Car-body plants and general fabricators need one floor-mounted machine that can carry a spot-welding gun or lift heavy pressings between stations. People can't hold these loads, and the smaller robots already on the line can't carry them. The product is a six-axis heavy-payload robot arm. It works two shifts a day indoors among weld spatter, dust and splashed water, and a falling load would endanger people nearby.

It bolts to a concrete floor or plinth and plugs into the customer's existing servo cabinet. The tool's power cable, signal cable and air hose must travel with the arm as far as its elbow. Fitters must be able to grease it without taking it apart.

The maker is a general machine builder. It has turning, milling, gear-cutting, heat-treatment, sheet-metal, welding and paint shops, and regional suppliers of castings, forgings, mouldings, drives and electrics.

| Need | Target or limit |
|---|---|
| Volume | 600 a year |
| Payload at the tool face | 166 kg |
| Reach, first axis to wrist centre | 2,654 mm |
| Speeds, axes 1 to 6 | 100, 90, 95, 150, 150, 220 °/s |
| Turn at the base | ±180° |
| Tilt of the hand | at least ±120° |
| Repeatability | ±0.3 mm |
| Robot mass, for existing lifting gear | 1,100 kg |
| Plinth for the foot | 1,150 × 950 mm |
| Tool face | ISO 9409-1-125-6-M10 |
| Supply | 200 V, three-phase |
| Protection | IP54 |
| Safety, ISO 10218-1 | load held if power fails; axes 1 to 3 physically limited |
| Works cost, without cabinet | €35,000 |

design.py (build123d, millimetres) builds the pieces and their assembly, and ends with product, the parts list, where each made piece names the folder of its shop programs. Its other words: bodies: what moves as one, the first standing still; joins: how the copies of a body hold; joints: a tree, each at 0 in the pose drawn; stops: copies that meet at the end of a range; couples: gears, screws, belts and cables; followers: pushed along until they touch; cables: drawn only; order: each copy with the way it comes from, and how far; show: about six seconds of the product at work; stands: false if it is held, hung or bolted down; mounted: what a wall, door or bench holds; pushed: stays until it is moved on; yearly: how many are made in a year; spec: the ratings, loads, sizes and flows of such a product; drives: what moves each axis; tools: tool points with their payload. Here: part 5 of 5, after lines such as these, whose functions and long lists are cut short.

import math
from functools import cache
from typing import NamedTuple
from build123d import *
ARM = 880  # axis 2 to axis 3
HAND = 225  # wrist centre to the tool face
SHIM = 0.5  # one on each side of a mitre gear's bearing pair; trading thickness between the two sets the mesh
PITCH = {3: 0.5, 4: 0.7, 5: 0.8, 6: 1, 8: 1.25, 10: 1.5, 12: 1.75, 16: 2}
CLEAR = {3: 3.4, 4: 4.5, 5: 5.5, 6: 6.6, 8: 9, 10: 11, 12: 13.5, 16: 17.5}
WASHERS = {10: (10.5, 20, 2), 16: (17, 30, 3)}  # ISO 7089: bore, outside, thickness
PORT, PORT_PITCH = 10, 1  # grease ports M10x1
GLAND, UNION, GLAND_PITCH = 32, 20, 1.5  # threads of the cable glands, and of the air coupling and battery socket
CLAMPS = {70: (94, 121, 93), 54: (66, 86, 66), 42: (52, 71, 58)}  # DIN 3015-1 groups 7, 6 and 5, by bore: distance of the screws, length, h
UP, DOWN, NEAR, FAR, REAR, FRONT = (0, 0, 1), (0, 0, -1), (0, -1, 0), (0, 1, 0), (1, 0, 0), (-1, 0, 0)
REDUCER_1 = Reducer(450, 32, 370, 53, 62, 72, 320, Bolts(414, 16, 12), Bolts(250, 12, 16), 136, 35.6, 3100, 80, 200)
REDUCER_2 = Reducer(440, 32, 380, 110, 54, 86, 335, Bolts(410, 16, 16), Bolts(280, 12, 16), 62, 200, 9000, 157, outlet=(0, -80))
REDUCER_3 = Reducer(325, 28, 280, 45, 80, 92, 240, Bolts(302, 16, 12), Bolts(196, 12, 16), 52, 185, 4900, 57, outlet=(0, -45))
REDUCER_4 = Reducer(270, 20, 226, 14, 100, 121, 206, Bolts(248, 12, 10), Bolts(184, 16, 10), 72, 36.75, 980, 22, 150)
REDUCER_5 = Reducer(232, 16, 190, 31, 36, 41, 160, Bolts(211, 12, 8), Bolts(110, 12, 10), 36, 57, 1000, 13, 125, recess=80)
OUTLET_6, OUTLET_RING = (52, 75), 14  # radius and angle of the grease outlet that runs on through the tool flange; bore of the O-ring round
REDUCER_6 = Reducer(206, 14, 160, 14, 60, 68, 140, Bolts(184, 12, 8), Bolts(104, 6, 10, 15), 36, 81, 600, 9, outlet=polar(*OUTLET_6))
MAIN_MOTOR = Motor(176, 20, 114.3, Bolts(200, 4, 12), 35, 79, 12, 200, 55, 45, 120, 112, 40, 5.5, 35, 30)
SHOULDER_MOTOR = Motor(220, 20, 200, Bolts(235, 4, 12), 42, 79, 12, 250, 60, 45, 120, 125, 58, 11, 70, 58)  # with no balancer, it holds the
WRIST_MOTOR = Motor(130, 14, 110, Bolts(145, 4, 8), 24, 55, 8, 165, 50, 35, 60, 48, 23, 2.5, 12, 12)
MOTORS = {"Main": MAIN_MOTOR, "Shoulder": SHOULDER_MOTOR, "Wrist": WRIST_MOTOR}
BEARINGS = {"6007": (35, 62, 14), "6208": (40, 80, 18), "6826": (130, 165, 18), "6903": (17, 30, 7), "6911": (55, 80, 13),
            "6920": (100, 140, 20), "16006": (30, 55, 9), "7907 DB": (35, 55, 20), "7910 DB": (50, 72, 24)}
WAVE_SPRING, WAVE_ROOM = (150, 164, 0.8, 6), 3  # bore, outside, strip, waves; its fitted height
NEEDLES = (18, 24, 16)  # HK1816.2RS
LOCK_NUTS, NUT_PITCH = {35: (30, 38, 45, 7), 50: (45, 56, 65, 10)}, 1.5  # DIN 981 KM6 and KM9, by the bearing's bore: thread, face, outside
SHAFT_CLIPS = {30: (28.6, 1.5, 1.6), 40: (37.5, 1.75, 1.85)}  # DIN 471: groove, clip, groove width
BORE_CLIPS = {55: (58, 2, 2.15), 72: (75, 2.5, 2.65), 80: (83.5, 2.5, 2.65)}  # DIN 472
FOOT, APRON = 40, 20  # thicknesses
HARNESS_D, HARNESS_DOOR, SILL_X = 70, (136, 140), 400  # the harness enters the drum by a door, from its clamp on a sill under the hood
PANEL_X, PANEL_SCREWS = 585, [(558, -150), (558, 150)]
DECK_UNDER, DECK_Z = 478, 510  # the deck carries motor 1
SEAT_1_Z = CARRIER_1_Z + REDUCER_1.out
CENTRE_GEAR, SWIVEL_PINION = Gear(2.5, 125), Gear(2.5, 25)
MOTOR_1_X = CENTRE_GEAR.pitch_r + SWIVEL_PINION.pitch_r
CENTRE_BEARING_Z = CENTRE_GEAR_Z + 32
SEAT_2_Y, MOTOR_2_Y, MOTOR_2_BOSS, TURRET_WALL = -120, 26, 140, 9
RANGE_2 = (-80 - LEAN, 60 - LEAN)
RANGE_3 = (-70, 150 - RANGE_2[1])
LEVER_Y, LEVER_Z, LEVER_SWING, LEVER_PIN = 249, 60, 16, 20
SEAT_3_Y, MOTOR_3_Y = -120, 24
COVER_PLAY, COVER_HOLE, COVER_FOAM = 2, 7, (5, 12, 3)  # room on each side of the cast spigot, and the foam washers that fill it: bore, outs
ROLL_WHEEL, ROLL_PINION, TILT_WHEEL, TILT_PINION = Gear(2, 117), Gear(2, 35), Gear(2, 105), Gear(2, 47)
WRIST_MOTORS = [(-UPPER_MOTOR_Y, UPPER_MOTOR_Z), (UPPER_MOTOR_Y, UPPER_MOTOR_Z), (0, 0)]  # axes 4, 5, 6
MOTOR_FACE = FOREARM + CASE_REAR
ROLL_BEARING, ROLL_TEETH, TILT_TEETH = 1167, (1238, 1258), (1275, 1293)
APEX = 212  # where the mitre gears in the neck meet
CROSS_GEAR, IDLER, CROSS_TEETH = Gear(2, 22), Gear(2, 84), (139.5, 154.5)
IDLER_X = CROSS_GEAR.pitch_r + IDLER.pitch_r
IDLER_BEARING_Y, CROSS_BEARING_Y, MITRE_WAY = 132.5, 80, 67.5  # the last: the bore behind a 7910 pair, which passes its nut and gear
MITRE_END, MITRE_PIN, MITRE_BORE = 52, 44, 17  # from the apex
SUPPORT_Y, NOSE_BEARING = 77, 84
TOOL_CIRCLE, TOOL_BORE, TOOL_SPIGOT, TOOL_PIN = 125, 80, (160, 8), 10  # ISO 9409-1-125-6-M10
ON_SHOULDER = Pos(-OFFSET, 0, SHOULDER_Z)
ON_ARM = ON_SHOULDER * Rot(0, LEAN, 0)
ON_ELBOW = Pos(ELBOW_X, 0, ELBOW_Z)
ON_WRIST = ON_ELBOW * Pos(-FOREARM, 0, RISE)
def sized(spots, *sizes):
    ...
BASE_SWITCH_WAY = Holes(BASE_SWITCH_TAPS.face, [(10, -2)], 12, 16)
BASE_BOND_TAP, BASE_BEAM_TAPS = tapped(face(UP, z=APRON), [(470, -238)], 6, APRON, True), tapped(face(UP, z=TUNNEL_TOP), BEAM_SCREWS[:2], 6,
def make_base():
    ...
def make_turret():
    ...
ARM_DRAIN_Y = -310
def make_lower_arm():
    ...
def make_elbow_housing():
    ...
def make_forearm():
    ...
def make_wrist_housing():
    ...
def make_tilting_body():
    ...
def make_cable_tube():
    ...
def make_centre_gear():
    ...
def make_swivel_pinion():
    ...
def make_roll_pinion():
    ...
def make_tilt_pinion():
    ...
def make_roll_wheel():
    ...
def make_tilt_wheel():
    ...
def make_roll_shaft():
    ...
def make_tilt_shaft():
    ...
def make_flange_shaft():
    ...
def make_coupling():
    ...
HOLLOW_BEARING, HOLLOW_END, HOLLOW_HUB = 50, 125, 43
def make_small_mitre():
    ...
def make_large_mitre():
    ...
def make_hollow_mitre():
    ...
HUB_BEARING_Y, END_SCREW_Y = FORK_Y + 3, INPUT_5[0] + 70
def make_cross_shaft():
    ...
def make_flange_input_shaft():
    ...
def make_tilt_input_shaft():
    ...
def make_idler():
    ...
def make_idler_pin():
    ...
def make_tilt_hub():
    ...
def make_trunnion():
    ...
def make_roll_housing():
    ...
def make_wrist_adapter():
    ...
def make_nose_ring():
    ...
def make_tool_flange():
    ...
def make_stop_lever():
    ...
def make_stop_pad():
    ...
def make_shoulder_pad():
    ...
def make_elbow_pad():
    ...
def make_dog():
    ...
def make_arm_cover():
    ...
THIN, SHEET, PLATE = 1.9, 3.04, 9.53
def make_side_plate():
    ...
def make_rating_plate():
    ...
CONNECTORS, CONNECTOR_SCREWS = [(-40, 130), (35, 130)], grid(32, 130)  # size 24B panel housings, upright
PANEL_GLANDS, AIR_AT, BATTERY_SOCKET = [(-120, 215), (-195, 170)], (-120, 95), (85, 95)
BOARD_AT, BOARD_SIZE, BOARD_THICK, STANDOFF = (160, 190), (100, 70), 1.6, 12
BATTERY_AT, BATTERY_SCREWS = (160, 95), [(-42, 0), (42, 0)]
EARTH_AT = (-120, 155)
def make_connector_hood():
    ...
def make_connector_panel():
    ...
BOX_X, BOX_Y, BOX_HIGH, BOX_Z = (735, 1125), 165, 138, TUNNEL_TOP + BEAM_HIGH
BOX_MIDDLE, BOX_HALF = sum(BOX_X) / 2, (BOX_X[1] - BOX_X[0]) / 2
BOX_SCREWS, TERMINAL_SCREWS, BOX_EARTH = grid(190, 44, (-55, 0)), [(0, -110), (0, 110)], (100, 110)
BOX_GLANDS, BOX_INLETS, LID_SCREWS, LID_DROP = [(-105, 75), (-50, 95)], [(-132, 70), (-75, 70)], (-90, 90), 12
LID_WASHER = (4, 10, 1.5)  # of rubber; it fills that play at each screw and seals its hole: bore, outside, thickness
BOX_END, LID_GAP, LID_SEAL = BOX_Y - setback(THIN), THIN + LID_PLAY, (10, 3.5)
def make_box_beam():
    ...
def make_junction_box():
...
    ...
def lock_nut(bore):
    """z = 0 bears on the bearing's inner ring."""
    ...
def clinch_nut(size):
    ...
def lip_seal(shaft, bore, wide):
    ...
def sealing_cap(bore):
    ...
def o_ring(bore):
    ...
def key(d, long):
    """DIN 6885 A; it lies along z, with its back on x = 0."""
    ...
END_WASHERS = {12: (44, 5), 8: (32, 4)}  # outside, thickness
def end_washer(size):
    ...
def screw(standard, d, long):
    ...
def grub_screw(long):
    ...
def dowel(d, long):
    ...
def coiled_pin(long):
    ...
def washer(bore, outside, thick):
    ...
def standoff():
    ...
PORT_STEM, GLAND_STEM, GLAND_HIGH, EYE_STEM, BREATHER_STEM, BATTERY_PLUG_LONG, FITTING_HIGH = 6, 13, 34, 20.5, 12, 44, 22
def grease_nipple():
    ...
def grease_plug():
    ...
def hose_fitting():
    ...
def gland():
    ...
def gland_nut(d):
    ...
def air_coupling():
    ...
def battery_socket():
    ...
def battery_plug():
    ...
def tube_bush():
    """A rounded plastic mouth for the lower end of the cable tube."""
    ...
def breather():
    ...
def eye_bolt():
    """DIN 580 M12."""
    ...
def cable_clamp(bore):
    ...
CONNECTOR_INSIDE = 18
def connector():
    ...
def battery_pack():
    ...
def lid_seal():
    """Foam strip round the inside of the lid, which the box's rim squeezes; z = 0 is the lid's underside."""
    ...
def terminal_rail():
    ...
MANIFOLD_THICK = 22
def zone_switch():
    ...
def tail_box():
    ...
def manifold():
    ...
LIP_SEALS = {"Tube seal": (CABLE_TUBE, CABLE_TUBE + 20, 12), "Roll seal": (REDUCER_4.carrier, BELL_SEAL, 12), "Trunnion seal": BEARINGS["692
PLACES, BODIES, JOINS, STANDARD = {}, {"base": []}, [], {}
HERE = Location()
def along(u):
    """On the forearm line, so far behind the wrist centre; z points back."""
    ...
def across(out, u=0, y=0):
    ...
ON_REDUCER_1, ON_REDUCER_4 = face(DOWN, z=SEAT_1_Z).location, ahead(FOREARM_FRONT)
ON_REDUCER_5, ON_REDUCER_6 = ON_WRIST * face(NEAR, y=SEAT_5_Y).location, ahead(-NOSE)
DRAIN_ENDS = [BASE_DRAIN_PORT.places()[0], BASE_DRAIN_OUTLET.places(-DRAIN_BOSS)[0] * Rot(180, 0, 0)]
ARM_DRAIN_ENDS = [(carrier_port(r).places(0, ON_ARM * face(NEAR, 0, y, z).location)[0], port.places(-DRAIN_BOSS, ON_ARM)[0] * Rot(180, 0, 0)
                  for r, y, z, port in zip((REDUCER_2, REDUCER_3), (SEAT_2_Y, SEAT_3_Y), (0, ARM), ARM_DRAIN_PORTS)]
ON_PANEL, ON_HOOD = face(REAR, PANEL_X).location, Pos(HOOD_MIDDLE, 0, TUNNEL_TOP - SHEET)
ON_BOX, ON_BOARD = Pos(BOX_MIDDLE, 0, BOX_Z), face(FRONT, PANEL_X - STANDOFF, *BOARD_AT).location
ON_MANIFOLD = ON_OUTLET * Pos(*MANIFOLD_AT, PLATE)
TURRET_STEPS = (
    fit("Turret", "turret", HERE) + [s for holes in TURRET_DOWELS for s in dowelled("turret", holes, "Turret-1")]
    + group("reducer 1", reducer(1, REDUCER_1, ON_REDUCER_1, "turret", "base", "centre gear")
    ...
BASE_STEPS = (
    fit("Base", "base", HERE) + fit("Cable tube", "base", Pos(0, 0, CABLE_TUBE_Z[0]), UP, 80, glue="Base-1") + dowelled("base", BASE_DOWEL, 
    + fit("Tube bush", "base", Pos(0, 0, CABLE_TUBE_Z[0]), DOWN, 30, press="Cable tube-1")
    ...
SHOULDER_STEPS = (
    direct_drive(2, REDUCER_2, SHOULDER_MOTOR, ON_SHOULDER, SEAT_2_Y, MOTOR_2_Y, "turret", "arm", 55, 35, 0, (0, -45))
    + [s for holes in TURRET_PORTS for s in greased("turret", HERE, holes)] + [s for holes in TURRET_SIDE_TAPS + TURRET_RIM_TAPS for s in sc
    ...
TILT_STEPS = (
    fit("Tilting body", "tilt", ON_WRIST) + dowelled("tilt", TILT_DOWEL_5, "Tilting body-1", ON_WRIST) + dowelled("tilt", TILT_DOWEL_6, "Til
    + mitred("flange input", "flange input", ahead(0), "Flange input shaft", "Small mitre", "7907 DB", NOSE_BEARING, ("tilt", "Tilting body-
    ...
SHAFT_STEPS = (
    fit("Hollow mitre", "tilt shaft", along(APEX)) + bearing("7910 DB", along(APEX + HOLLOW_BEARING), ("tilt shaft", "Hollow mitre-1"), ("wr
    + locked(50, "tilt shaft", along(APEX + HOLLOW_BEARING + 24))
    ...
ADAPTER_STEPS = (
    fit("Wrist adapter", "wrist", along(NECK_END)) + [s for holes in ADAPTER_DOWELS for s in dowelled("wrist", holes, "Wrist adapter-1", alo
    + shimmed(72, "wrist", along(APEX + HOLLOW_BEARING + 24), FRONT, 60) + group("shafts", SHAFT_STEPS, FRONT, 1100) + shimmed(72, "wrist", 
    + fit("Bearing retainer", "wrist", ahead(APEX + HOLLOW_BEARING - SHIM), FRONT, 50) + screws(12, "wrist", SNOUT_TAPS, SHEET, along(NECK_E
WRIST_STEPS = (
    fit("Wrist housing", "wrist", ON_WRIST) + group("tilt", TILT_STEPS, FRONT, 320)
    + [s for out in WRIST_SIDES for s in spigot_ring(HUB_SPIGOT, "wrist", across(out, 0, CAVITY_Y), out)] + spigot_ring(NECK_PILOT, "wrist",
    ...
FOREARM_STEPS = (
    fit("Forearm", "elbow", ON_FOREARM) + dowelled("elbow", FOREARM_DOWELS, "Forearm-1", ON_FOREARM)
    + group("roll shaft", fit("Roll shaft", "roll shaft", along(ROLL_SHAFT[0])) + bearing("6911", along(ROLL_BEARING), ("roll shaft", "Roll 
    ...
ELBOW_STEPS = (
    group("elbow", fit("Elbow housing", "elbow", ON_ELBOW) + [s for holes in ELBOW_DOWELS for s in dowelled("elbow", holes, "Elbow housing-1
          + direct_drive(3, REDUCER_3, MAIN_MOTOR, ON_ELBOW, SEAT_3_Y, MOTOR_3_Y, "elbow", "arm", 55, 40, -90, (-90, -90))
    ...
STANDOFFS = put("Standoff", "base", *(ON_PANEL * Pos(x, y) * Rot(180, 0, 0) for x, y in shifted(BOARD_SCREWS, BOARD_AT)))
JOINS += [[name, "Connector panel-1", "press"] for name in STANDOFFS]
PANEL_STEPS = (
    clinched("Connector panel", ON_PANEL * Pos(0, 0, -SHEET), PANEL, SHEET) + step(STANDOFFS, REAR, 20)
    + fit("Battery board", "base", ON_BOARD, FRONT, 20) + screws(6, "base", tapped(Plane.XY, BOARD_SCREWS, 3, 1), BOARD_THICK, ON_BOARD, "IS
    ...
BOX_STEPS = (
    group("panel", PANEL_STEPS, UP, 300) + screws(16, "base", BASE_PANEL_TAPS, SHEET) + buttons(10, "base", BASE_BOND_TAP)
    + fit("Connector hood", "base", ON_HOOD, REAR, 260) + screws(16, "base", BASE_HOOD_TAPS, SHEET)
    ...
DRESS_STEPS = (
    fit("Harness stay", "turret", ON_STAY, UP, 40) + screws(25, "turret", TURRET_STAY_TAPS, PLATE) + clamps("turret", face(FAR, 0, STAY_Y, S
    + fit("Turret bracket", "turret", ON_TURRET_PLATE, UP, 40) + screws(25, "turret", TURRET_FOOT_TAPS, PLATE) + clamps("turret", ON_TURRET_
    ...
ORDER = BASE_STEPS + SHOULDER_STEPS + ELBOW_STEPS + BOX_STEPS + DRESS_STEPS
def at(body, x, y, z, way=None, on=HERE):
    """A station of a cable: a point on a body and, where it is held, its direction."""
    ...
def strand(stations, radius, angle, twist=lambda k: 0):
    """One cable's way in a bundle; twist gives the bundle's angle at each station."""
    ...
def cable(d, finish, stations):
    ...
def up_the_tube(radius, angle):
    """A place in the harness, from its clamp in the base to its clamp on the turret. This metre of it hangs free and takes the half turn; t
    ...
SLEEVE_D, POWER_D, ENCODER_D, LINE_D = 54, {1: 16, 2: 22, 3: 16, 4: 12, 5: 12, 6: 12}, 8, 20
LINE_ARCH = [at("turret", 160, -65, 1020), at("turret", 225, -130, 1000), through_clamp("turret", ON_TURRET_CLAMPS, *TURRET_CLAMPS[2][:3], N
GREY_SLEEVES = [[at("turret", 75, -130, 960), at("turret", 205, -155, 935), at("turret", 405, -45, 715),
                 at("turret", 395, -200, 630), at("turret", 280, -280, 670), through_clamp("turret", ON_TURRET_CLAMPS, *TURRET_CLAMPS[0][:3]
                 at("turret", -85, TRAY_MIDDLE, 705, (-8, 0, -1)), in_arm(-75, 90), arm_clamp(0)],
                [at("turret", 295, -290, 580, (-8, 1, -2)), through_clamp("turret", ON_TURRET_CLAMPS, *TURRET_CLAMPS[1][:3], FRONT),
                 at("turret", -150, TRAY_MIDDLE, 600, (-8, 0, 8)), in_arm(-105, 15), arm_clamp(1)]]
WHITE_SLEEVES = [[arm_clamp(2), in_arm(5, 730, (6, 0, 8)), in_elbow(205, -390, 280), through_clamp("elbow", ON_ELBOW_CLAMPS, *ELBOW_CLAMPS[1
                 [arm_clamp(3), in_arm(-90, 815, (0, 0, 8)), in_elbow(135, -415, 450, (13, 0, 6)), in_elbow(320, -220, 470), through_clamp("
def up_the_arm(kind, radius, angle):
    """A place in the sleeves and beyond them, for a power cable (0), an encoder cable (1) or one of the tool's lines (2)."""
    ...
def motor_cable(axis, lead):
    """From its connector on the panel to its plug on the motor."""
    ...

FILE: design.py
def application_line(k, finish):
    """The tool's power cable, its signal cable or its air hose, from the panel to the manifold on the elbow."""
    y, z, *held = [*sized(PANEL_GLANDS, GLAND_HIGH, -GLAND_STEM), (*AIR_AT, -24)][k]
    return cable(LINE_D, finish, [*(at("base", PANEL_X + x, y, z, FRONT) for x in held), *up_the_tube(24, -120 * k), *strand(LINE_ARCH, 11.6, -35 - 120 * k, lambda station: 25 * station),
                                  *up_the_arm(2, 11.6, 60 - 120 * k), at("elbow", 50, (-22, 22, 0)[k], MANIFOLD_THICK / 2, FRONT, ON_MANIFOLD)])


def box_loop(k, d, finish, *points):
    y, z = BOX_GLANDS[k]
    return cable(d, finish, [at("base", BOX_MIDDLE - 25, y, BOX_Z + 30, FRONT), at("base", BOX_X[0] + 25, y, BOX_Z + z, FRONT), at("base", BOX_X[0] - GLAND_HIGH, y, BOX_Z + z, FRONT),
                             *(at("base", *p) for p in points), at("base", PANEL_X + GLAND_HIGH, *PANEL_GLANDS[1 - k], FRONT)])


SIGNAL_INSERT = at("base", PANEL_X - CONNECTOR_INSIDE, CONNECTORS[1][0] + 11, CONNECTORS[1][1], REAR)
EARTH_CORE, PANEL_EARTH = "#b9c42c rubber", at("base", PANEL_X - SHEET - 3.3, *EARTH_AT, REAR)
BOARD_TOP, BATTERY_PLUG, OUTLETS = BOARD_THICK + 7, (-32, 18), [(13 * (k - 2.5), -20) for k in range(6)]

# Electrics. The cabinet, with the six servo drives and the two-channel stop circuit that cuts them and drops the brakes, stands apart and plugs into the two panel connectors.
#   200 V three-phase from the drives, connector 1, each through its own cable and plug: motor 2, 60 A, 4 x 16 mm2; motors 1 and 3, 33 A, 4 x 6 mm2; motors 4 to 6, 12 A, 4 x 1.5 mm2.
#   The drives limit each current, to 2.5 times these for a second, and trip on a short.
#   24 V DC, 6 A, from the cabinet's brake outputs, connector 1: one pair in each power cable releases that motor's brake, 1 A each.
#   5 V DC, 1.2 A, and six serial links from the drives, connector 2: each encoder cable reaches one encoder, and the thermistor of its motor.
#   3.6 V, 1 mA, from the battery pack through the socket beside it and the battery board: joins the six encoder cables at connector 2 and keeps their counts.
#   The pack is changed from outside; the board's 1.5 F capacitor holds the counts for 15 minutes.
#   24 V DC, 20 mA, reference input, connector 2: the zone switch. The cabinet takes the working zones of axis 1 from its absolute encoder, and checks that as each dog passes.
#   Protective earth, connector 1: to the panel's earth screw, from there to the base's, and in each power cable to its motor. The signal line's earth core ends on the junction box's.
CABLES = [
    *(motor_cable(axis, lead) for axis in range(1, 7) for lead in (0, 1)),
    cable(HARNESS_D, "#a9b3b3 fabric", up_the_tube(0, 0)),
    *(cable(SLEEVE_D, "#a9b3b3 fabric", way) for way in GREY_SLEEVES),
    *(cable(SLEEVE_D, "#eceeec fabric", way) for way in WHITE_SLEEVES),
    *(application_line(k, finish) for k, finish in enumerate(("#1f8a6c rubber", "black rubber", "#f2b8c0 rubber"))),
    box_loop(0, 24, "black rubber", (610, -170, 400), (630, -275, 385), (760, -280, 340), (790, -230, 260), (725, -195, 185)),
    box_loop(1, 22, "#1f8a6c rubber", (560, -110, 440), (455, -235, 425), (530, -310, 378), (690, -295, 372), (765, -205, 290), (715, -130, 225)),
    cable(PORT, "clear", [at("base", 0, 0, FITTING_HIGH, UP, DRAIN_ENDS[0]), at("base", -85, 20, 110), at("base", 0, 0, FITTING_HIGH, DOWN, DRAIN_ENDS[1])]),
    *(cable(PORT, "clear", [at("arm", 0, 0, FITTING_HIGH, UP, start), at("arm", *spot, None, ON_ARM), at("arm", 0, 0, FITTING_HIGH, DOWN, end)])
      for (start, end), spot in zip(ARM_DRAIN_ENDS, ((-65, ARM_DRAIN_Y + 15, -112), (-80, ARM_DRAIN_Y + 15, ARM)))),
    cable(4, "black rubber", [at("base", BATTERY_AT[0] - 25, BATTERY_AT[1], 32, UP, ON_PANEL), at("base", BATTERY_SOCKET[0] + 25, BATTERY_SOCKET[1], 70, FRONT, ON_PANEL),
                              at("base", *BATTERY_SOCKET, BATTERY_PLUG_LONG, DOWN, ON_PANEL)]),
    *(cable(2, finish, [at("base", PANEL_X - 11, BATTERY_SOCKET[0] + s, BATTERY_SOCKET[1], FRONT), at("base", PANEL_X - 50, BATTERY_SOCKET[0] + 20 + s, BATTERY_SOCKET[1] + 50),
                        at("base", BATTERY_PLUG[0] + s, BATTERY_PLUG[1], BOARD_TOP, DOWN, ON_BOARD)]) for s, finish in ((-1.25, "red rubber"), (1.25, "black rubber"))),
    *(cable(3, "grey rubber", [at("base", *spot, BOARD_TOP, UP, ON_BOARD), at("base", PANEL_X - 80, 95, 175 + 4 * k), SIGNAL_INSERT]) for k, spot in enumerate(OUTLETS)),
    cable(5, "black rubber", [at("base", *BASE_SWITCH_WAY.spots[0], 0, DOWN, BASE_SWITCH_WAY.face.location), at("base", 345, -215, 210), at("base", 380, -150, 160), at("base", 490, 60, 110), SIGNAL_INSERT]),
    cable(5, EARTH_CORE, [at("base", PANEL_X - CONNECTOR_INSIDE, CONNECTORS[0][0] - 11, 180, FRONT), at("base", PANEL_X - 55, -90, 170), PANEL_EARTH]),
    cable(5, EARTH_CORE, [at("base", *BASE_BOND_TAP.spots[0], APRON + 3.3, UP), at("base", 500, -200, 120), PANEL_EARTH]),
    cable(4, EARTH_CORE, [at("base", 25, 90, 30, REAR, ON_BOX), at("base", 75, 100, 45, None, ON_BOX), at("base", *BOX_EARTH, THIN + 3.3, DOWN, ON_BOX)])]


def copies(name, piece):
    return [place * piece for place in PLACES[name]]


if __name__ == "__main__":
    assembly = Compound(children=[
        *copies("Base", make_base()),  # Base
        *copies("Turret", make_turret()),  # Turret
        *copies("Lower arm", make_lower_arm()),  # Lower arm
        *copies("Elbow housing", make_elbow_housing()),  # Elbow housing
        *copies("Forearm", make_forearm()),  # Forearm
        *copies("Wrist housing", make_wrist_housing()),  # Wrist housing
        *copies("Tilting body", make_tilting_body()),  # Tilting body
        *copies("Cable tube", make_cable_tube()),  # Cable tube
        *copies("Centre gear", make_centre_gear()),  # Centre gear
        *copies("Swivel pinion", make_swivel_pinion()),  # Swivel pinion
        *copies("Roll pinion", make_roll_pinion()),  # Roll pinion
        *copies("Tilt pinion", make_tilt_pinion()),  # Tilt pinion
        *copies("Roll wheel", make_roll_wheel()),  # Roll wheel
        *copies("Tilt wheel", make_tilt_wheel()),  # Tilt wheel
        *copies("Roll shaft", make_roll_shaft()),  # Roll shaft
        *copies("Tilt shaft", make_tilt_shaft()),  # Tilt shaft
        *copies("Flange shaft", make_flange_shaft()),  # Flange shaft
        *copies("Coupling", make_coupling()),  # Coupling
        *copies("Small mitre", make_small_mitre()),  # Small mitre
        *copies("Large mitre", make_large_mitre()),  # Large mitre
        *copies("Hollow mitre", make_hollow_mitre()),  # Hollow mitre
        *copies("Cross shaft", make_cross_shaft()),  # Cross shaft
        *copies("Flange input shaft", make_flange_input_shaft()),  # Flange input shaft
        *copies("Tilt input shaft", make_tilt_input_shaft()),  # Tilt input shaft
        *copies("Idler", make_idler()),  # Idler
        *copies("Idler pin", make_idler_pin()),  # Idler pin
        *copies("Tilt hub", make_tilt_hub()),  # Tilt hub
        *copies("Trunnion", make_trunnion()),  # Trunnion
        *copies("Roll housing", make_roll_housing()),  # Roll housing
        *copies("Wrist adapter", make_wrist_adapter()),  # Wrist adapter
        *copies("Nose ring", make_nose_ring()),  # Nose ring
        *copies("Tool flange", make_tool_flange()),  # Tool flange
        *copies("Bearing retainer", make_bearing_retainer()),  # Bearing retainer
        *copies("Pinion retainer", make_pinion_retainer()),  # Pinion retainer
        *copies("Stop lever", make_stop_lever()),  # Stop lever
        *copies("Stop pad", make_stop_pad()),  # Stop pad
        *copies("Shoulder pad", make_shoulder_pad()),  # Shoulder pad
        *copies("Elbow pad", make_elbow_pad()),  # Elbow pad
        *copies("Dog", make_dog()),  # Dog
        *copies("Arm cover", make_arm_cover()),  # Arm cover
        *copies("Side plate", make_side_plate()),  # Side plate
        *copies("Rating plate", make_rating_plate()),  # Rating plate
        *copies("Connector hood", make_connector_hood()),  # Connector hood
        *copies("Connector panel", make_connector_panel()),  # Connector panel
        *copies("Box beam", make_box_beam()),  # Box beam
        *copies("Junction box", make_junction_box()),  # Junction box
        *copies("Box lid", make_box_lid()),  # Box lid
        *copies("Turret bracket", make_turret_bracket()),  # Turret bracket
        *copies("Harness stay", make_harness_stay()),  # Harness stay
        *copies("Elbow bracket", make_elbow_bracket()),  # Elbow bracket
        *copies("Outlet plate", make_outlet_plate()),  # Outlet plate
        *copies("Dog rail", make_dog_rail()),  # Dog rail
        *copies("Shoulder guard", make_shoulder_guard()),  # Shoulder guard
        *copies("Wrist cover", make_wrist_cover()),  # Wrist cover
        *copies("Wrist gasket", make_wrist_gasket()),  # Wrist gasket
        *copies("Shoulder band", make_shoulder_band()),  # Shoulder band
        *copies("Head band", make_head_band()),  # Head band
        *copies("Battery board", make_battery_board()),  # Battery board
        *copies("Air coupling", air_coupling()),  # Air coupling
        *copies("Battery pack", battery_pack()),  # Battery pack
        *copies("Battery plug", battery_plug()),  # Battery plug
        *copies("Battery socket", battery_socket()),  # Battery socket
        *copies("Bearing 16006 inner ring", bearing_ring("16006", "inner")),  # Bearing 16006 inner ring
        *copies("Bearing 16006 outer ring", bearing_ring("16006", "outer")),  # Bearing 16006 outer ring
        *copies("Bearing 6007 inner ring", bearing_ring("6007", "inner")),  # Bearing 6007 inner ring
        *copies("Bearing 6007 outer ring", bearing_ring("6007", "outer")),  # Bearing 6007 outer ring
        *copies("Bearing 6208 inner ring", bearing_ring("6208", "inner")),  # Bearing 6208 inner ring
        *copies("Bearing 6208 outer ring", bearing_ring("6208", "outer")),  # Bearing 6208 outer ring
        *copies("Bearing 6826 inner ring", bearing_ring("6826", "inner")),  # Bearing 6826 inner ring
        *copies("Bearing 6826 outer ring", bearing_ring("6826", "outer")),  # Bearing 6826 outer ring
        *copies("Bearing 6903 inner ring", bearing_ring("6903", "inner")),  # Bearing 6903 inner ring
        *copies("Bearing 6903 outer ring", bearing_ring("6903", "outer")),  # Bearing 6903 outer ring
        *copies("Bearing 6911 inner ring", bearing_ring("6911", "inner")),  # Bearing 6911 inner ring
        *copies("Bearing 6911 outer ring", bearing_ring("6911", "outer")),  # Bearing 6911 outer ring
        *copies("Bearing 6920 inner ring", bearing_ring("6920", "inner")),  # Bearing 6920 inner ring
        *copies("Bearing 6920 outer ring", bearing_ring("6920", "outer")),  # Bearing 6920 outer ring
        *copies("Bearing 7907 DB inner ring", bearing_ring("7907 DB", "inner")),  # Bearing 7907 DB inner ring
        *copies("Bearing 7907 DB outer ring", bearing_ring("7907 DB", "outer")),  # Bearing 7907 DB outer ring
        *copies("Bearing 7910 DB inner ring", bearing_ring("7910 DB", "inner")),  # Bearing 7910 DB inner ring
        *copies("Bearing 7910 DB outer ring", bearing_ring("7910 DB", "outer")),  # Bearing 7910 DB outer ring
        *copies("Bore circlip 55", circlip(BORE_CLIPS, 55)),  # Bore circlip 55
        *copies("Bore circlip 72", circlip(BORE_CLIPS, 72)),  # Bore circlip 72
        *copies("Bore circlip 80", circlip(BORE_CLIPS, 80)),  # Bore circlip 80
        *copies("Breather", breather()),  # Breather
        *copies("Cable clamp 42", cable_clamp(42)),  # Cable clamp 42
        *copies("Cable clamp 54", cable_clamp(54)),  # Cable clamp 54
        *copies("Cable clamp 70", cable_clamp(70)),  # Cable clamp 70
        *copies("Clinch nut M4", clinch_nut(4)),  # Clinch nut M4
        *copies("Clinch nut M6", clinch_nut(6)),  # Clinch nut M6
        *copies("Connector", connector()),  # Connector
        *copies("Cross pin 6x26", coiled_pin(26)),  # Cross pin 6x26
        *copies("Cross pin 6x28", coiled_pin(28)),  # Cross pin 6x28
        *copies("Dowel 8x20", dowel(8, 20)),  # Dowel 8x20
        *copies("Dowel 8x28", dowel(8, 28)),  # Dowel 8x28
        *copies("Dowel 12x30", dowel(12, 30)),  # Dowel 12x30
        *copies("Dowel 20x60", dowel(20, 60)),  # Dowel 20x60
        *copies("End washer 8", end_washer(8)),  # End washer 8
        *copies("End washer 12", end_washer(12)),  # End washer 12
        *copies("Eye bolt", eye_bolt()),  # Eye bolt
        *copies("Foam washer", washer(*COVER_FOAM)),  # Foam washer
        *copies("Gland", gland()),  # Gland
        *copies("Gland nut", gland_nut(GLAND)),  # Gland nut
        *copies("Grease nipple", grease_nipple()),  # Grease nipple
        *copies("Grease plug", grease_plug()),  # Grease plug
        *copies("Hose fitting", hose_fitting()),  # Hose fitting
        *copies("Key 6x6x22", key(20, 22)),  # Key 6x6x22
        *copies("Key 10x8x28", key("tube", 28)),  # Key 10x8x28
        *copies("Lid seal", lid_seal()),  # Lid seal
        *copies("Lid washer", washer(*LID_WASHER)),  # Lid washer
        *copies("Lock nut M30", lock_nut(35)),  # Lock nut M30
        *copies("Lock nut M45", lock_nut(50)),  # Lock nut M45
        *copies("Main motor brake", motor_brake(MAIN_MOTOR)),  # Main motor brake
        *copies("Main motor encoder", motor_encoder(MAIN_MOTOR)),  # Main motor encoder
        *copies("Main motor rotor", motor_rotor(MAIN_MOTOR)),  # Main motor rotor
        *copies("Main motor stator", motor_stator(MAIN_MOTOR)),  # Main motor stator
        *copies("Manifold", manifold()),  # Manifold
        *copies("Motor plug M23", motor_plug(23)),  # Motor plug M23
        *copies("Motor plug M40", motor_plug(40)),  # Motor plug M40
        *copies("Motor plug M58", motor_plug(58)),  # Motor plug M58
        *copies("Needle bearing", needle_bearing()),  # Needle bearing
        *copies("O-ring 14", o_ring(OUTLET_RING)),  # O-ring 14
        *copies("O-ring 112", o_ring(112)),  # O-ring 112
        *copies("O-ring 114", o_ring(114)),  # O-ring 114
        *copies("O-ring 118", o_ring(118)),  # O-ring 118
        *copies("O-ring 125", o_ring(125)),  # O-ring 125
        *copies("O-ring 140", o_ring(140)),  # O-ring 140
        *copies("O-ring 150", o_ring(150)),  # O-ring 150
        *copies("O-ring 163", o_ring(163)),  # O-ring 163
        *copies("O-ring 193", o_ring(193)),  # O-ring 193
        *copies("O-ring 200", o_ring(200)),  # O-ring 200
        *copies("O-ring 204", o_ring(204)),  # O-ring 204
        *copies("O-ring 229", o_ring(229)),  # O-ring 229
        *copies("O-ring 256", o_ring(256)),  # O-ring 256
        *copies("O-ring 283", o_ring(283)),  # O-ring 283
        *copies("O-ring 373", o_ring(373)),  # O-ring 373
        *copies("O-ring 383", o_ring(383)),  # O-ring 383
        *copies("Panel nut", gland_nut(UNION)),  # Panel nut
        *copies("Reducer 1 carrier", reducer_carrier(REDUCER_1)),  # Reducer 1 carrier
        *copies("Reducer 1 case", reducer_case(REDUCER_1)),  # Reducer 1 case
        *copies("Reducer 1 input", reducer_1_input()),  # Reducer 1 input
        *copies("Reducer 2 carrier", reducer_carrier(REDUCER_2)),  # Reducer 2 carrier
        *copies("Reducer 2 case", reducer_case(REDUCER_2)),  # Reducer 2 case
        *copies("Reducer 2 input", main_input(REDUCER_2, SHOULDER_MOTOR)),  # Reducer 2 input
        *copies("Reducer 3 carrier", reducer_carrier(REDUCER_3)),  # Reducer 3 carrier
        *copies("Reducer 3 case", reducer_case(REDUCER_3)),  # Reducer 3 case
        *copies("Reducer 3 input", main_input(REDUCER_3, MAIN_MOTOR)),  # Reducer 3 input
        *copies("Reducer 4 carrier", reducer_carrier(REDUCER_4)),  # Reducer 4 carrier
        *copies("Reducer 4 case", reducer_case(REDUCER_4)),  # Reducer 4 case
        *copies("Reducer 4 input", reducer_4_input()),  # Reducer 4 input
        *copies("Reducer 5 carrier", reducer_carrier(REDUCER_5)),  # Reducer 5 carrier
        *copies("Reducer 5 case", reducer_case(REDUCER_5)),  # Reducer 5 case
        *copies("Reducer 5 input", reducer_5_input()),  # Reducer 5 input
        *copies("Reducer 6 carrier", reducer_carrier(REDUCER_6)),  # Reducer 6 carrier
        *copies("Reducer 6 case", reducer_case(REDUCER_6)),  # Reducer 6 case
        *copies("Reducer 6 input", reducer_6_input()),  # Reducer 6 input
        *copies("Roll seal", lip_seal(*LIP_SEALS["Roll seal"])),  # Roll seal
        *copies("Sealing cap 52", sealing_cap(52)),  # Sealing cap 52
        *copies("Sealing cap 62", sealing_cap(62)),  # Sealing cap 62
        *copies("Shaft circlip 30", circlip(SHAFT_CLIPS, 30)),  # Shaft circlip 30
        *copies("Shaft circlip 40", circlip(SHAFT_CLIPS, 40)),  # Shaft circlip 40
        *copies("Shaft seal", lip_seal(*LIP_SEALS["Shaft seal"])),  # Shaft seal
        *copies("Shim 55", shim(55)),  # Shim 55
        *copies("Shim 72", shim(72)),  # Shim 72
        *copies("Shoulder motor brake", motor_brake(SHOULDER_MOTOR)),  # Shoulder motor brake
        *copies("Shoulder motor encoder", motor_encoder(SHOULDER_MOTOR)),  # Shoulder motor encoder
        *copies("Shoulder motor rotor", motor_rotor(SHOULDER_MOTOR)),  # Shoulder motor rotor
        *copies("Shoulder motor stator", motor_stator(SHOULDER_MOTOR)),  # Shoulder motor stator
        *copies("Standoff", standoff()),  # Standoff
        *copies("Tail box", tail_box()),  # Tail box
        *copies("Terminal rail", terminal_rail()),  # Terminal rail
        *copies("Trunnion seal", lip_seal(*LIP_SEALS["Trunnion seal"])),  # Trunnion seal
        *copies("Tube bush", tube_bush()),  # Tube bush
        *copies("Tube seal", lip_seal(*LIP_SEALS["Tube seal"])),  # Tube seal
        *copies("Washer M10", washer(*WASHERS[10])),  # Washer M10
        *copies("Washer M16", washer(*WASHERS[16])),  # Washer M16
        *copies("Wave spring", wave_spring()),  # Wave spring
        *copies("Wrist motor brake", motor_brake(WRIST_MOTOR)),  # Wrist motor brake
        *copies("Wrist motor encoder", motor_encoder(WRIST_MOTOR)),  # Wrist motor encoder
        *copies("Wrist motor rotor", motor_rotor(WRIST_MOTOR)),  # Wrist motor rotor
        *copies("Wrist motor stator", motor_stator(WRIST_MOTOR)),  # Wrist motor stator
        *copies("Zone switch", zone_switch()),  # Zone switch
        *copies("Button screw M4x10", screw("ISO7380", 4, 10)),  # Button screw M4x10
        *copies("Button screw M5x16", screw("ISO7380", 5, 16)),  # Button screw M5x16
        *copies("Button screw M6x10", screw("ISO7380", 6, 10)),  # Button screw M6x10
        *copies("Button screw M6x12", screw("ISO7380", 6, 12)),  # Button screw M6x12
        *copies("Button screw M6x16", screw("ISO7380", 6, 16)),  # Button screw M6x16
        *copies("Button screw M8x16", screw("ISO7380", 8, 16)),  # Button screw M8x16
        *copies("Cap screw M4x12", screw("ISO4762", 4, 12)),  # Cap screw M4x12
        *copies("Cap screw M5x30", screw("ISO4762", 5, 30)),  # Cap screw M5x30
        *copies("Cap screw M6x16", screw("ISO4762", 6, 16)),  # Cap screw M6x16
        *copies("Cap screw M6x20", screw("ISO4762", 6, 20)),  # Cap screw M6x20
        *copies("Cap screw M6x25", screw("ISO4762", 6, 25)),  # Cap screw M6x25
        *copies("Cap screw M6x45", screw("ISO4762", 6, 45)),  # Cap screw M6x45
        *copies("Cap screw M6x55", screw("ISO4762", 6, 55)),  # Cap screw M6x55
        *copies("Cap screw M6x80", screw("ISO4762", 6, 80)),  # Cap screw M6x80
        *copies("Cap screw M8x12", screw("ISO4762", 8, 12)),  # Cap screw M8x12
        *copies("Cap screw M8x16", screw("ISO4762", 8, 16)),  # Cap screw M8x16
        *copies("Cap screw M8x20", screw("ISO4762", 8, 20)),  # Cap screw M8x20
        *copies("Cap screw M8x25", screw("ISO4762", 8, 25)),  # Cap screw M8x25
        *copies("Cap screw M8x30", screw("ISO4762", 8, 30)),  # Cap screw M8x30
        *copies("Cap screw M8x35", screw("ISO4762", 8, 35)),  # Cap screw M8x35
        *copies("Cap screw M8x40", screw("ISO4762", 8, 40)),  # Cap screw M8x40
        *copies("Cap screw M8x45", screw("ISO4762", 8, 45)),  # Cap screw M8x45
        *copies("Cap screw M8x70", screw("ISO4762", 8, 70)),  # Cap screw M8x70
        *copies("Cap screw M8x100", screw("ISO4762", 8, 100)),  # Cap screw M8x100
        *copies("Cap screw M10x25", screw("ISO4762", 10, 25)),  # Cap screw M10x25
        *copies("Cap screw M10x30", screw("ISO4762", 10, 30)),  # Cap screw M10x30
        *copies("Cap screw M10x40", screw("ISO4762", 10, 40)),  # Cap screw M10x40
        *copies("Cap screw M10x70", screw("ISO4762", 10, 70)),  # Cap screw M10x70
        *copies("Cap screw M10x100", screw("ISO4762", 10, 100)),  # Cap screw M10x100
        *copies("Cap screw M12x12", screw("ISO4762", 12, 12)),  # Cap screw M12x12
        *copies("Cap screw M12x35", screw("ISO4762", 12, 35)),  # Cap screw M12x35
        *copies("Cap screw M12x40", screw("ISO4762", 12, 40)),  # Cap screw M12x40
        *copies("Cap screw M12x50", screw("ISO4762", 12, 50)),  # Cap screw M12x50
        *copies("Cap screw M12x55", screw("ISO4762", 12, 55)),  # Cap screw M12x55
        *copies("Cap screw M16x55", screw("ISO4762", 16, 55)),  # Cap screw M16x55
        *copies("Cap screw M16x60", screw("ISO4762", 16, 60)),  # Cap screw M16x60
        *copies("Cap screw M16x65", screw("ISO4762", 16, 65)),  # Cap screw M16x65
        *copies("Pan screw M3x6", screw("ISO7045", 3, 6)),  # Pan screw M3x6
        *copies("Set screw M6x6", grub_screw(6)),  # Set screw M6x6
        *copies("Set screw M6x10", grub_screw(10)),  # Set screw M6x10
    ])


# ================================================================ product
IVORY, BEIGE, GREY, BLACK, STEEL = "#e6e1cf paint", "#d6cbb4 paint", "#7d7668 paint", "#1c1d1f paint", "steel"
IRON, ALLOY, GEAR_STEEL, C45, MILD, SHEET_STEEL = "ductile iron", "aluminium A356", "case-hardening steel 16MnCr5", "steel C45", "mild steel S235", "steel DC01"
MADE = {
    (IRON, IVORY): ["Base", "Turret", "Lower arm"],
    (ALLOY, IVORY): ["Elbow housing", "Forearm", "Roll housing", "Wrist adapter", "Wrist housing", "Tilting body"],
    ("aluminium 6061-T6", IVORY): ["Nose ring"],
    ("aluminium 5052-H32", IVORY): ["Wrist cover", "Outlet plate"],
    ("aluminium 5052-H32", BLACK): ["Elbow bracket"],
    ("aluminium 5052-H32", GREY): ["Turret bracket", "Harness stay"],
    ("ABS", "#e6e1cf plastic"): ["Arm cover"],
    # The fast motor stages are finish-hobbed in steel that is already tempered to 30 HRC, in place of hardened and ground teeth: no quench follows the last cut
    ("alloy steel 42CrMo4", "blackened steel"): ["Centre gear", "Swivel pinion", "Roll pinion", "Tilt pinion", "Roll wheel", "Tilt wheel"],
    (GEAR_STEEL, STEEL): ["Idler", "Cross shaft", "Tilt input shaft", "Small mitre", "Large mitre", "Hollow mitre"],
    (C45, STEEL): ["Roll shaft", "Tilt shaft", "Flange input shaft", "Coupling", "Idler pin", "Tilt hub", "Trunnion", "Cable tube"],
    (C45, "blackened steel"): ["Tool flange"],
    ("hardened shaft steel", STEEL): ["Flange shaft"],
    ("structural steel S355", "blackened steel"): ["Stop lever"],
    (MILD, "blackened steel"): ["Dog", "Dog rail", "Bearing retainer", "Pinion retainer"],
    (MILD, BLACK): ["Shoulder guard"],
    (SHEET_STEEL, IVORY): ["Connector hood", "Connector panel", "Box beam"],
    (SHEET_STEEL, BEIGE): ["Junction box", "Box lid"],
    (SHEET_STEEL, BLACK): ["Side plate"],
    (SHEET_STEEL, GREY): ["Shoulder band"],
    (SHEET_STEEL, "#f2f1ec paint"): ["Head band"],
    ("aluminium 5052-H32", "aluminium"): ["Rating plate"],
    ("rubber NBR", "black rubber"): ["Wrist gasket"],
    ("TPU", "#d8d3bf plastic"): ["Stop pad", "Shoulder pad", "Elbow pad"],
    ("FR4", "green plastic"): ["Battery board"]}


def bought(name, material="steel", finish=STEEL, grams=None, threads=()):
    return {"bought": name, "material": material, "finish": finish, **({"grams": round(grams)} if grams else {}), **({"threads": list(threads)} if threads else {})}


def thread(male, d, pitch, place, z0, z1):
    return {"male": male, "d": d, "pitch": pitch, "from": point(place, 0, 0, z0), "to": point(place, 0, 0, z1)}


def threads_of(holes):
    return [thread(False, holes.d, holes.pitch, place, 0, -holes.depth) for place in holes.places()]


def point(place, x=0, y=0, z=0):
    return [round(v, 3) for v in (place * Pos(x, y, z)).position]


PIECES = {name: {"folder": name.lower().replace(" ", "_"), "material": material, "finish": finish} for (material, finish), names in MADE.items() for name in names}
PIECES |= {name: {"bought": size, "finish": "black rubber" if "RING" in size else "zinc steel" if "CLINCH" in size else "blackened steel"} for name, size in STANDARD.items()}
PIECES["Button screw M5x16"]["finish"] = "zinc steel"
PIECES["Standoff"] = {"bought": f"STANDOFF M3x{STANDOFF}"}
for axis, unit in enumerate((REDUCER_1, REDUCER_2, REDUCER_3, REDUCER_4, REDUCER_5, REDUCER_6), 1):
    title = f"{'hollow ' * (axis in (1, 4))}cycloidal reducer {unit.ratio}:1, {unit.rated} N m, with main bearings"
    share = {1: 0.06, 2: 0.015, 4: 0.06}.get(axis, 0.03)
    PIECES[f"Reducer {axis} case"] = bought(title, finish=IVORY, grams=unit.kg * 1000 * (0.73 - share))
    PIECES[f"Reducer {axis} carrier"] = bought(title, grams=unit.kg * 1000 * 0.27, threads=threads_of(carrier_taps(unit)) + (threads_of(carrier_port(unit)) if unit.outlet else []))
    PIECES[f"Reducer {axis} input"] = bought(title, grams=unit.kg * 1000 * share, threads=threads_of(SLEEVE_1_TAPS) if axis == 1 else threads_of(SLEEVE_5_TAP) if axis == 5 else ())
for kind, unit in MOTORS.items():
    title = f"AC servo motor 200 V {unit.kw} kW {unit.torque} N m, to {3000 if unit.kw > 5 else 4500} rpm, with 24 V brake, thermistor and absolute encoder"
    socket = lambda where, size: [thread(True, size, PLUG_SIZES[size].pitch, where(unit).location, 0, PLUG_SIZES[size].socket)]
    for part, share, threads in (("stator", 0.52, ()), ("rotor", 0.27, threads_of(end_tap(unit))), ("brake", 0.18, socket(power_socket, unit.plug)), ("encoder", 0.03, socket(encoder_socket, ENCODER_PLUG))):
        PIECES[f"{kind} motor {part}"] = bought(title, finish=STEEL if part == "rotor" else BLACK, grams=unit.kg * 1000 * share, threads=threads)
for size, (bore, outside, wide) in BEARINGS.items():
    title = f"BEARING {size}" if bore <= 25 else f"{'matched angular-contact bearing pair' if 'DB' in size else 'sealed ball bearing' if size == '6911' else 'ball bearing'} {size} {bore} x {outside} x {wide}"
    PIECES |= {f"Bearing {size} {part} ring": bought(title) for part in ("inner", "outer")}
for table, kind, standard in ((SHAFT_CLIPS, "Shaft", "DIN 471"), (BORE_CLIPS, "Bore", "DIN 472")):
    PIECES |= {f"{kind} circlip {d}": bought(f"circlip {standard} {d} x {sizes[1]}", "spring steel", "blackened steel") | {"flexible": True} for d, sizes in table.items()}
PIECES |= {name: bought(f"parallel key DIN 6885 A {name[4:]}") for name in PLACES if name.startswith("Key")}
PIECES |= {name: bought(f"heavy-duty coiled pin ISO 8748 {name.split()[-1]}") for name in PLACES if name.startswith("Cross pin")}
PIECES |= {f"End washer {size}": bought(f"shaft end washer {CLEAR[size]} x {d} x {thick}") for size, (d, thick) in END_WASHERS.items()}
PIECES |= {name: bought("lip seal FKM {} x {} x {}".format(*sizes), "rubber FKM", "black rubber") for name, sizes in LIP_SEALS.items()}
PIECES |= {f"Cable clamp {bore}": bought(f"two-piece cable clamp DIN 3015 for {bore}", "PP", "black plastic") for bore in CLAMPS}
PIECES |= {f"Shim {d}": bought(f"shim ring {bore} x {d} x {SHIM}") for d, bore in SHIM_BORES.items()}
PIECES |= {f"Motor plug M{size}": bought(f"keyed angle plug M{size} 630 V {s.amps} A", "zinc", "nickel", s.grams, [thread(False, size, s.pitch, HERE, 2, s.socket)]) for size, s in PLUG_SIZES.items()}
PIECES |= {f"Sealing cap {unit.sleeve}": bought(f"sealing cap NBR {unit.sleeve} x 8", "rubber NBR", "black rubber") for unit in (REDUCER_2, REDUCER_3)}
PIECES |= {f"Lock nut M{d}": bought(f"lock nut DIN 981 KM{d // 5} M{d}x{NUT_PITCH}", threads=[thread(False, d, NUT_PITCH, HERE, 0, high)]) for d, _, _, high in LOCK_NUTS.values()}
PIECES |= {
    "Needle bearing": bought("sealed, greased needle bearing HK1816.2RS {} x {} x {}".format(*NEEDLES), grams=18),
    "Wave spring": bought("wave spring washer {} x {} x {}, {} waves, 5 high when free".format(*WAVE_SPRING), "spring steel", "blackened steel") | {"flexible": True},
    "Foam washer": bought("self-adhesive foam washer {} x {} x {}".format(*COVER_FOAM), "foam", "black rubber"),
    "Hose fitting": bought("push-in fitting M10x1, taper thread, for a 10 hose", "brass", "nickel", threads=[thread(True, PORT, PORT_PITCH, HERE, 0, -PORT_STEM)]),
    "Tube bush": bought("push-in conduit bush for a 100 bore", "PA6", "black plastic"),
    "Lid seal": bought("self-adhesive foam seal strip {} x {}".format(*LID_SEAL), "rubber EPDM", "black rubber"),
    "Lid washer": bought("self-adhesive sealing washer {} x {} x {}".format(*LID_WASHER), "rubber EPDM", "black rubber"),
    "Air coupling": bought("bulkhead quick coupling for air, self-closing, M20x1.5", "brass", "nickel", threads=[thread(True, UNION, GLAND_PITCH, HERE, 0, -24)]),
    "Battery socket": bought("keyed panel socket M12, 2 poles, 60 V 4 A, M20x1.5 mount", "brass", "nickel", 25, [thread(True, UNION, GLAND_PITCH, HERE, 0, -11), thread(True, 12, 1, HERE, 4, 16)]),
    "Battery plug": bought("keyed plug M12, 2 poles, 60 V 4 A", "PA6", "black plastic", threads=[thread(False, 12, 1, HERE, 6, 16)]),
    "Panel nut": bought("lock nut M20x1.5", "brass", "nickel", threads=[thread(False, UNION, GLAND_PITCH, HERE, 0, 6)]),
    "Grease nipple": bought("grease nipple DIN 71412 A M10x1", finish="zinc steel", threads=[thread(True, PORT, PORT_PITCH, HERE, 0, -PORT_STEM)]),
    "Grease plug": bought("sealing plug DIN 908 M10x1", finish=IVORY, threads=[thread(True, PORT, PORT_PITCH, HERE, 0, -PORT_STEM)]),
    "Gland": bought("cable gland M32x1.5", "PA6", "black plastic", threads=[thread(True, GLAND, GLAND_PITCH, HERE, 0, -GLAND_STEM)]),
    "Gland nut": bought("gland lock nut M32x1.5", "PA6", "black plastic", threads=[thread(False, GLAND, GLAND_PITCH, HERE, 0, 6)]),
    "Eye bolt": bought("eye bolt DIN 580 M12", finish="zinc steel", threads=[thread(True, 12, PITCH[12], HERE, 0, -EYE_STEM)]),
    "Breather": bought("breather M12", finish="dark grey paint", threads=[thread(True, 12, PITCH[12], HERE, 0, -BREATHER_STEM)]),
    "Connector": bought("heavy-duty panel connector size 24B, modular, keyed, 690 V 200 A", "aluminium", "grey paint", 380),
    "Battery pack": bought("lithium battery pack 3.6 V 7.2 Ah, fused, in holder", "ABS", "black plastic", 160),
    "Terminal rail": bought("terminal blocks 600 V on a DIN rail, 240 long", "PA6", "grey plastic", 520),
    "Tail box": bought("empty die-cast enclosure 76 x 54 x 42", "aluminium", "grey paint", 160),
    "Zone switch": bought("inductive zone switch 24 V, range 20 mm", "PBT-GF30", "black plastic", 220),
    "Manifold": bought("outlet block for the tool: two air couplings, a power socket and a signal socket", "aluminium", BLACK, 420)}


def hinge(name, on, moves, place, axis, span=None):
    return {"name": name, "type": "hinge", "on": on, "moves": moves, "at": point(place), "axis": list(axis), **({"range": list(span)} if span else {})}


def rotor(body, on, place, axis):
    return hinge(body, on, body, place, axis)

def couple(follows, drive, ratio, follower, driver):
    return {"follows": follows, "drive": drive, "ratio": ratio, "between": [follower, driver]}


def reduced(follows, axis, ratio, output):
    return couple(follows, f"axis {axis}", ratio, f"Reducer {axis} input-1", f"Reducer {axis} {output}-1") | {"unit": True}


def spur(follows, drive, follower, driver, gear, driving_gear):
    return couple(follows, drive, -driving_gear.teeth / gear.teeth, follower, driver)


def drive(axis, kind, copy, unit, speed, turns_with=None):
    return {"joint": f"axis {axis}", "by": [f"{kind} motor stator-{copy}", f"{kind} motor rotor-{copy}"], "rated": unit.rated, "peak": 2.5 * unit.rated, "speed": speed, "brake": True,
            **({"with": f"axis {turns_with}"} if turns_with else {})}


# Each drive is rated as its reducer. Motor torque x ratio x an efficiency of 0.8 (0.75 through mitre gears) gives, from axis 1 to 6: 4980, 11200, 5180, 1180, 1150 and 730 N m.
# Holding the payload at full reach takes 80% of motor 2's rated torque; lifting it there at full speed takes 1.6 times its rated power, for under two seconds.
PAYLOAD = 166
product = {
    "name": "Six-axis heavy-payload robot",
    "yearly": 600,
    "pieces": PIECES,
    "bodies": BODIES,
    "joins": JOINS,
    "joints": [
        hinge("axis 1", "base", "turret", Pos(0, 0, SEAT_1_Z), UP, (-180, 180)),
        hinge("axis 2", "turret", "arm", ON_SHOULDER * Pos(0, SEAT_2_Y), FAR, RANGE_2),
        hinge("axis 3", "arm", "elbow", ON_ELBOW * Pos(0, SEAT_3_Y), FAR, RANGE_3),
        hinge("axis 4", "elbow", "wrist", ON_REDUCER_4, REAR, (-360, 360)),
        hinge("axis 5", "wrist", "tilt", ON_WRIST, FAR, (-135, 135)),
        hinge("axis 6", "tilt", "flange", ON_REDUCER_6, REAR, (-360, 360)),
        hinge("stop lever", "base", "stop lever", Pos(0, LEVER_Y, LEVER_Z), FAR, (0, 2 * LEVER_SWING)),
        rotor("centre gear", "turret", Pos(0, 0, CENTRE_BEARING_Z), UP),
        rotor("rotor 1", "turret", Pos(MOTOR_1_X, 0, DECK_Z), UP),
        rotor("rotor 2", "turret", ON_SHOULDER * Pos(0, MOTOR_2_Y), FAR),
        rotor("rotor 3", "elbow", ON_ELBOW * Pos(0, MOTOR_3_Y), FAR),
        rotor("roll shaft", "elbow", along(ROLL_BEARING), REAR),
        rotor("rotor 4", "elbow", along(MOTOR_FACE) * Pos(*WRIST_MOTORS[0]), REAR),
        rotor("tilt input", "wrist", across(NEAR, 0, HUB_BEARING_Y), FAR),
        rotor("tilt idler", "wrist", across(NEAR, IDLER_X, IDLER_BEARING_Y), FAR),
        rotor("tilt cross shaft", "wrist", across(NEAR, APEX, CROSS_BEARING_Y), FAR),
        rotor("tilt shaft", "wrist", along(APEX + HOLLOW_BEARING), REAR),
        rotor("rotor 5", "elbow", along(MOTOR_FACE) * Pos(*WRIST_MOTORS[1]), REAR),
        rotor("flange input", "tilt", along(-NOSE_BEARING), REAR),
        rotor("centre cross shaft", "wrist", across(FAR, 0, CROSS_BEARING_Y), FAR),
        rotor("flange idler", "wrist", across(FAR, IDLER_X, IDLER_BEARING_Y), FAR),
        rotor("flange cross shaft", "wrist", across(FAR, APEX, CROSS_BEARING_Y), FAR),
        rotor("rotor 6", "wrist", along(APEX + MITRE_END), REAR)],
    "stops": [{"joint": "stop lever", "at": 2 * LEVER_SWING * k, "between": [f"Stop pad-{k + 1}", "Base-1"]} for k in (0, 1)],
    "followers": [{"joint": "stop lever", "between": ["Stop lever-1", "Turret-1"], "pushed": True}],
    # The wrist is a differential: motor 5 also turns with axis 4, and motor 6 with axes 4 and 5. Each couple names only its own axis
    "couples": [
        reduced("centre gear", 1, -REDUCER_1.ratio, "case"),
        spur("rotor 1", "centre gear", "Swivel pinion-1", "Centre gear-1", SWIVEL_PINION, CENTRE_GEAR),
        reduced("rotor 2", 2, REDUCER_2.ratio, "carrier"),
        reduced("rotor 3", 3, -REDUCER_3.ratio, "case"),
        reduced("roll shaft", 4, REDUCER_4.ratio, "carrier"),
        spur("rotor 4", "roll shaft", "Roll pinion-1", "Roll wheel-1", ROLL_PINION, ROLL_WHEEL),
        reduced("tilt input", 5, -REDUCER_5.ratio, "case"),
        spur("tilt idler", "tilt input", "Idler-1", "Tilt input shaft-1", IDLER, CROSS_GEAR),
        spur("tilt cross shaft", "tilt idler", "Cross shaft-2", "Idler-1", CROSS_GEAR, IDLER),
        couple("tilt shaft", "tilt cross shaft", 1, "Hollow mitre-1", "Large mitre-1"),
        spur("rotor 5", "tilt shaft", "Tilt pinion-1", "Tilt wheel-1", TILT_PINION, TILT_WHEEL),
        reduced("flange input", 6, REDUCER_6.ratio, "carrier"),
        couple("centre cross shaft", "flange input", 1, "Small mitre-3", "Small mitre-1"),
        spur("flange idler", "centre cross shaft", "Idler-2", "Cross shaft-1", IDLER, CROSS_GEAR),
        spur("flange cross shaft", "flange idler", "Cross shaft-3", "Idler-2", CROSS_GEAR, IDLER),
        couple("rotor 6", "flange cross shaft", -1, "Small mitre-2", "Small mitre-4")],
    "drives": [drive(1, "Main", 1, REDUCER_1, 100), drive(2, "Shoulder", 1, REDUCER_2, 90), drive(3, "Main", 2, REDUCER_3, 95),
               drive(4, "Wrist", 1, REDUCER_4, 150), drive(5, "Wrist", 2, REDUCER_5, 150, 4), drive(6, "Wrist", 3, REDUCER_6, 220, 4)],
    "tools": [{"on": "Tool flange-1", "at": point(ON_WRIST, -HAND), "payload_kg": PAYLOAD}],
    "cables": CABLES,
    "order": ORDER,
    "show": [{"move": {"axis 1": 50, "axis 2": -45, "axis 3": 15, "axis 5": -60}, "seconds": 1.5},
             {"move": {"axis 6": 180}, "seconds": 0.9},
             {"move": {"axis 1": -40, "axis 2": -10, "axis 3": 30, "axis 4": 90, "axis 5": 80, "axis 6": 0}, "seconds": 1.6},
             {"move": {"axis 2": -40, "axis 3": 35, "axis 4": -45, "axis 5": 30, "axis 6": -120}, "seconds": 1.2},
             {"move": {f"axis {k}": 0 for k in range(1, 7)}, "seconds": 1.2}],
    "stands": False,
    "mounted": ["Base-1"],
    # IP54 is the target, still to be tested on drives, gear cases and plugs. Base and arm tray are open, drained ducts; the battery board and the panel connectors' backs in that base miss it until they have a sealed box
    "spec": {"grams": 1100000, "volts": 200, "ip": 54, "mates": [["Tool flange-1", f"PCD {TOOL_CIRCLE}"]]}}
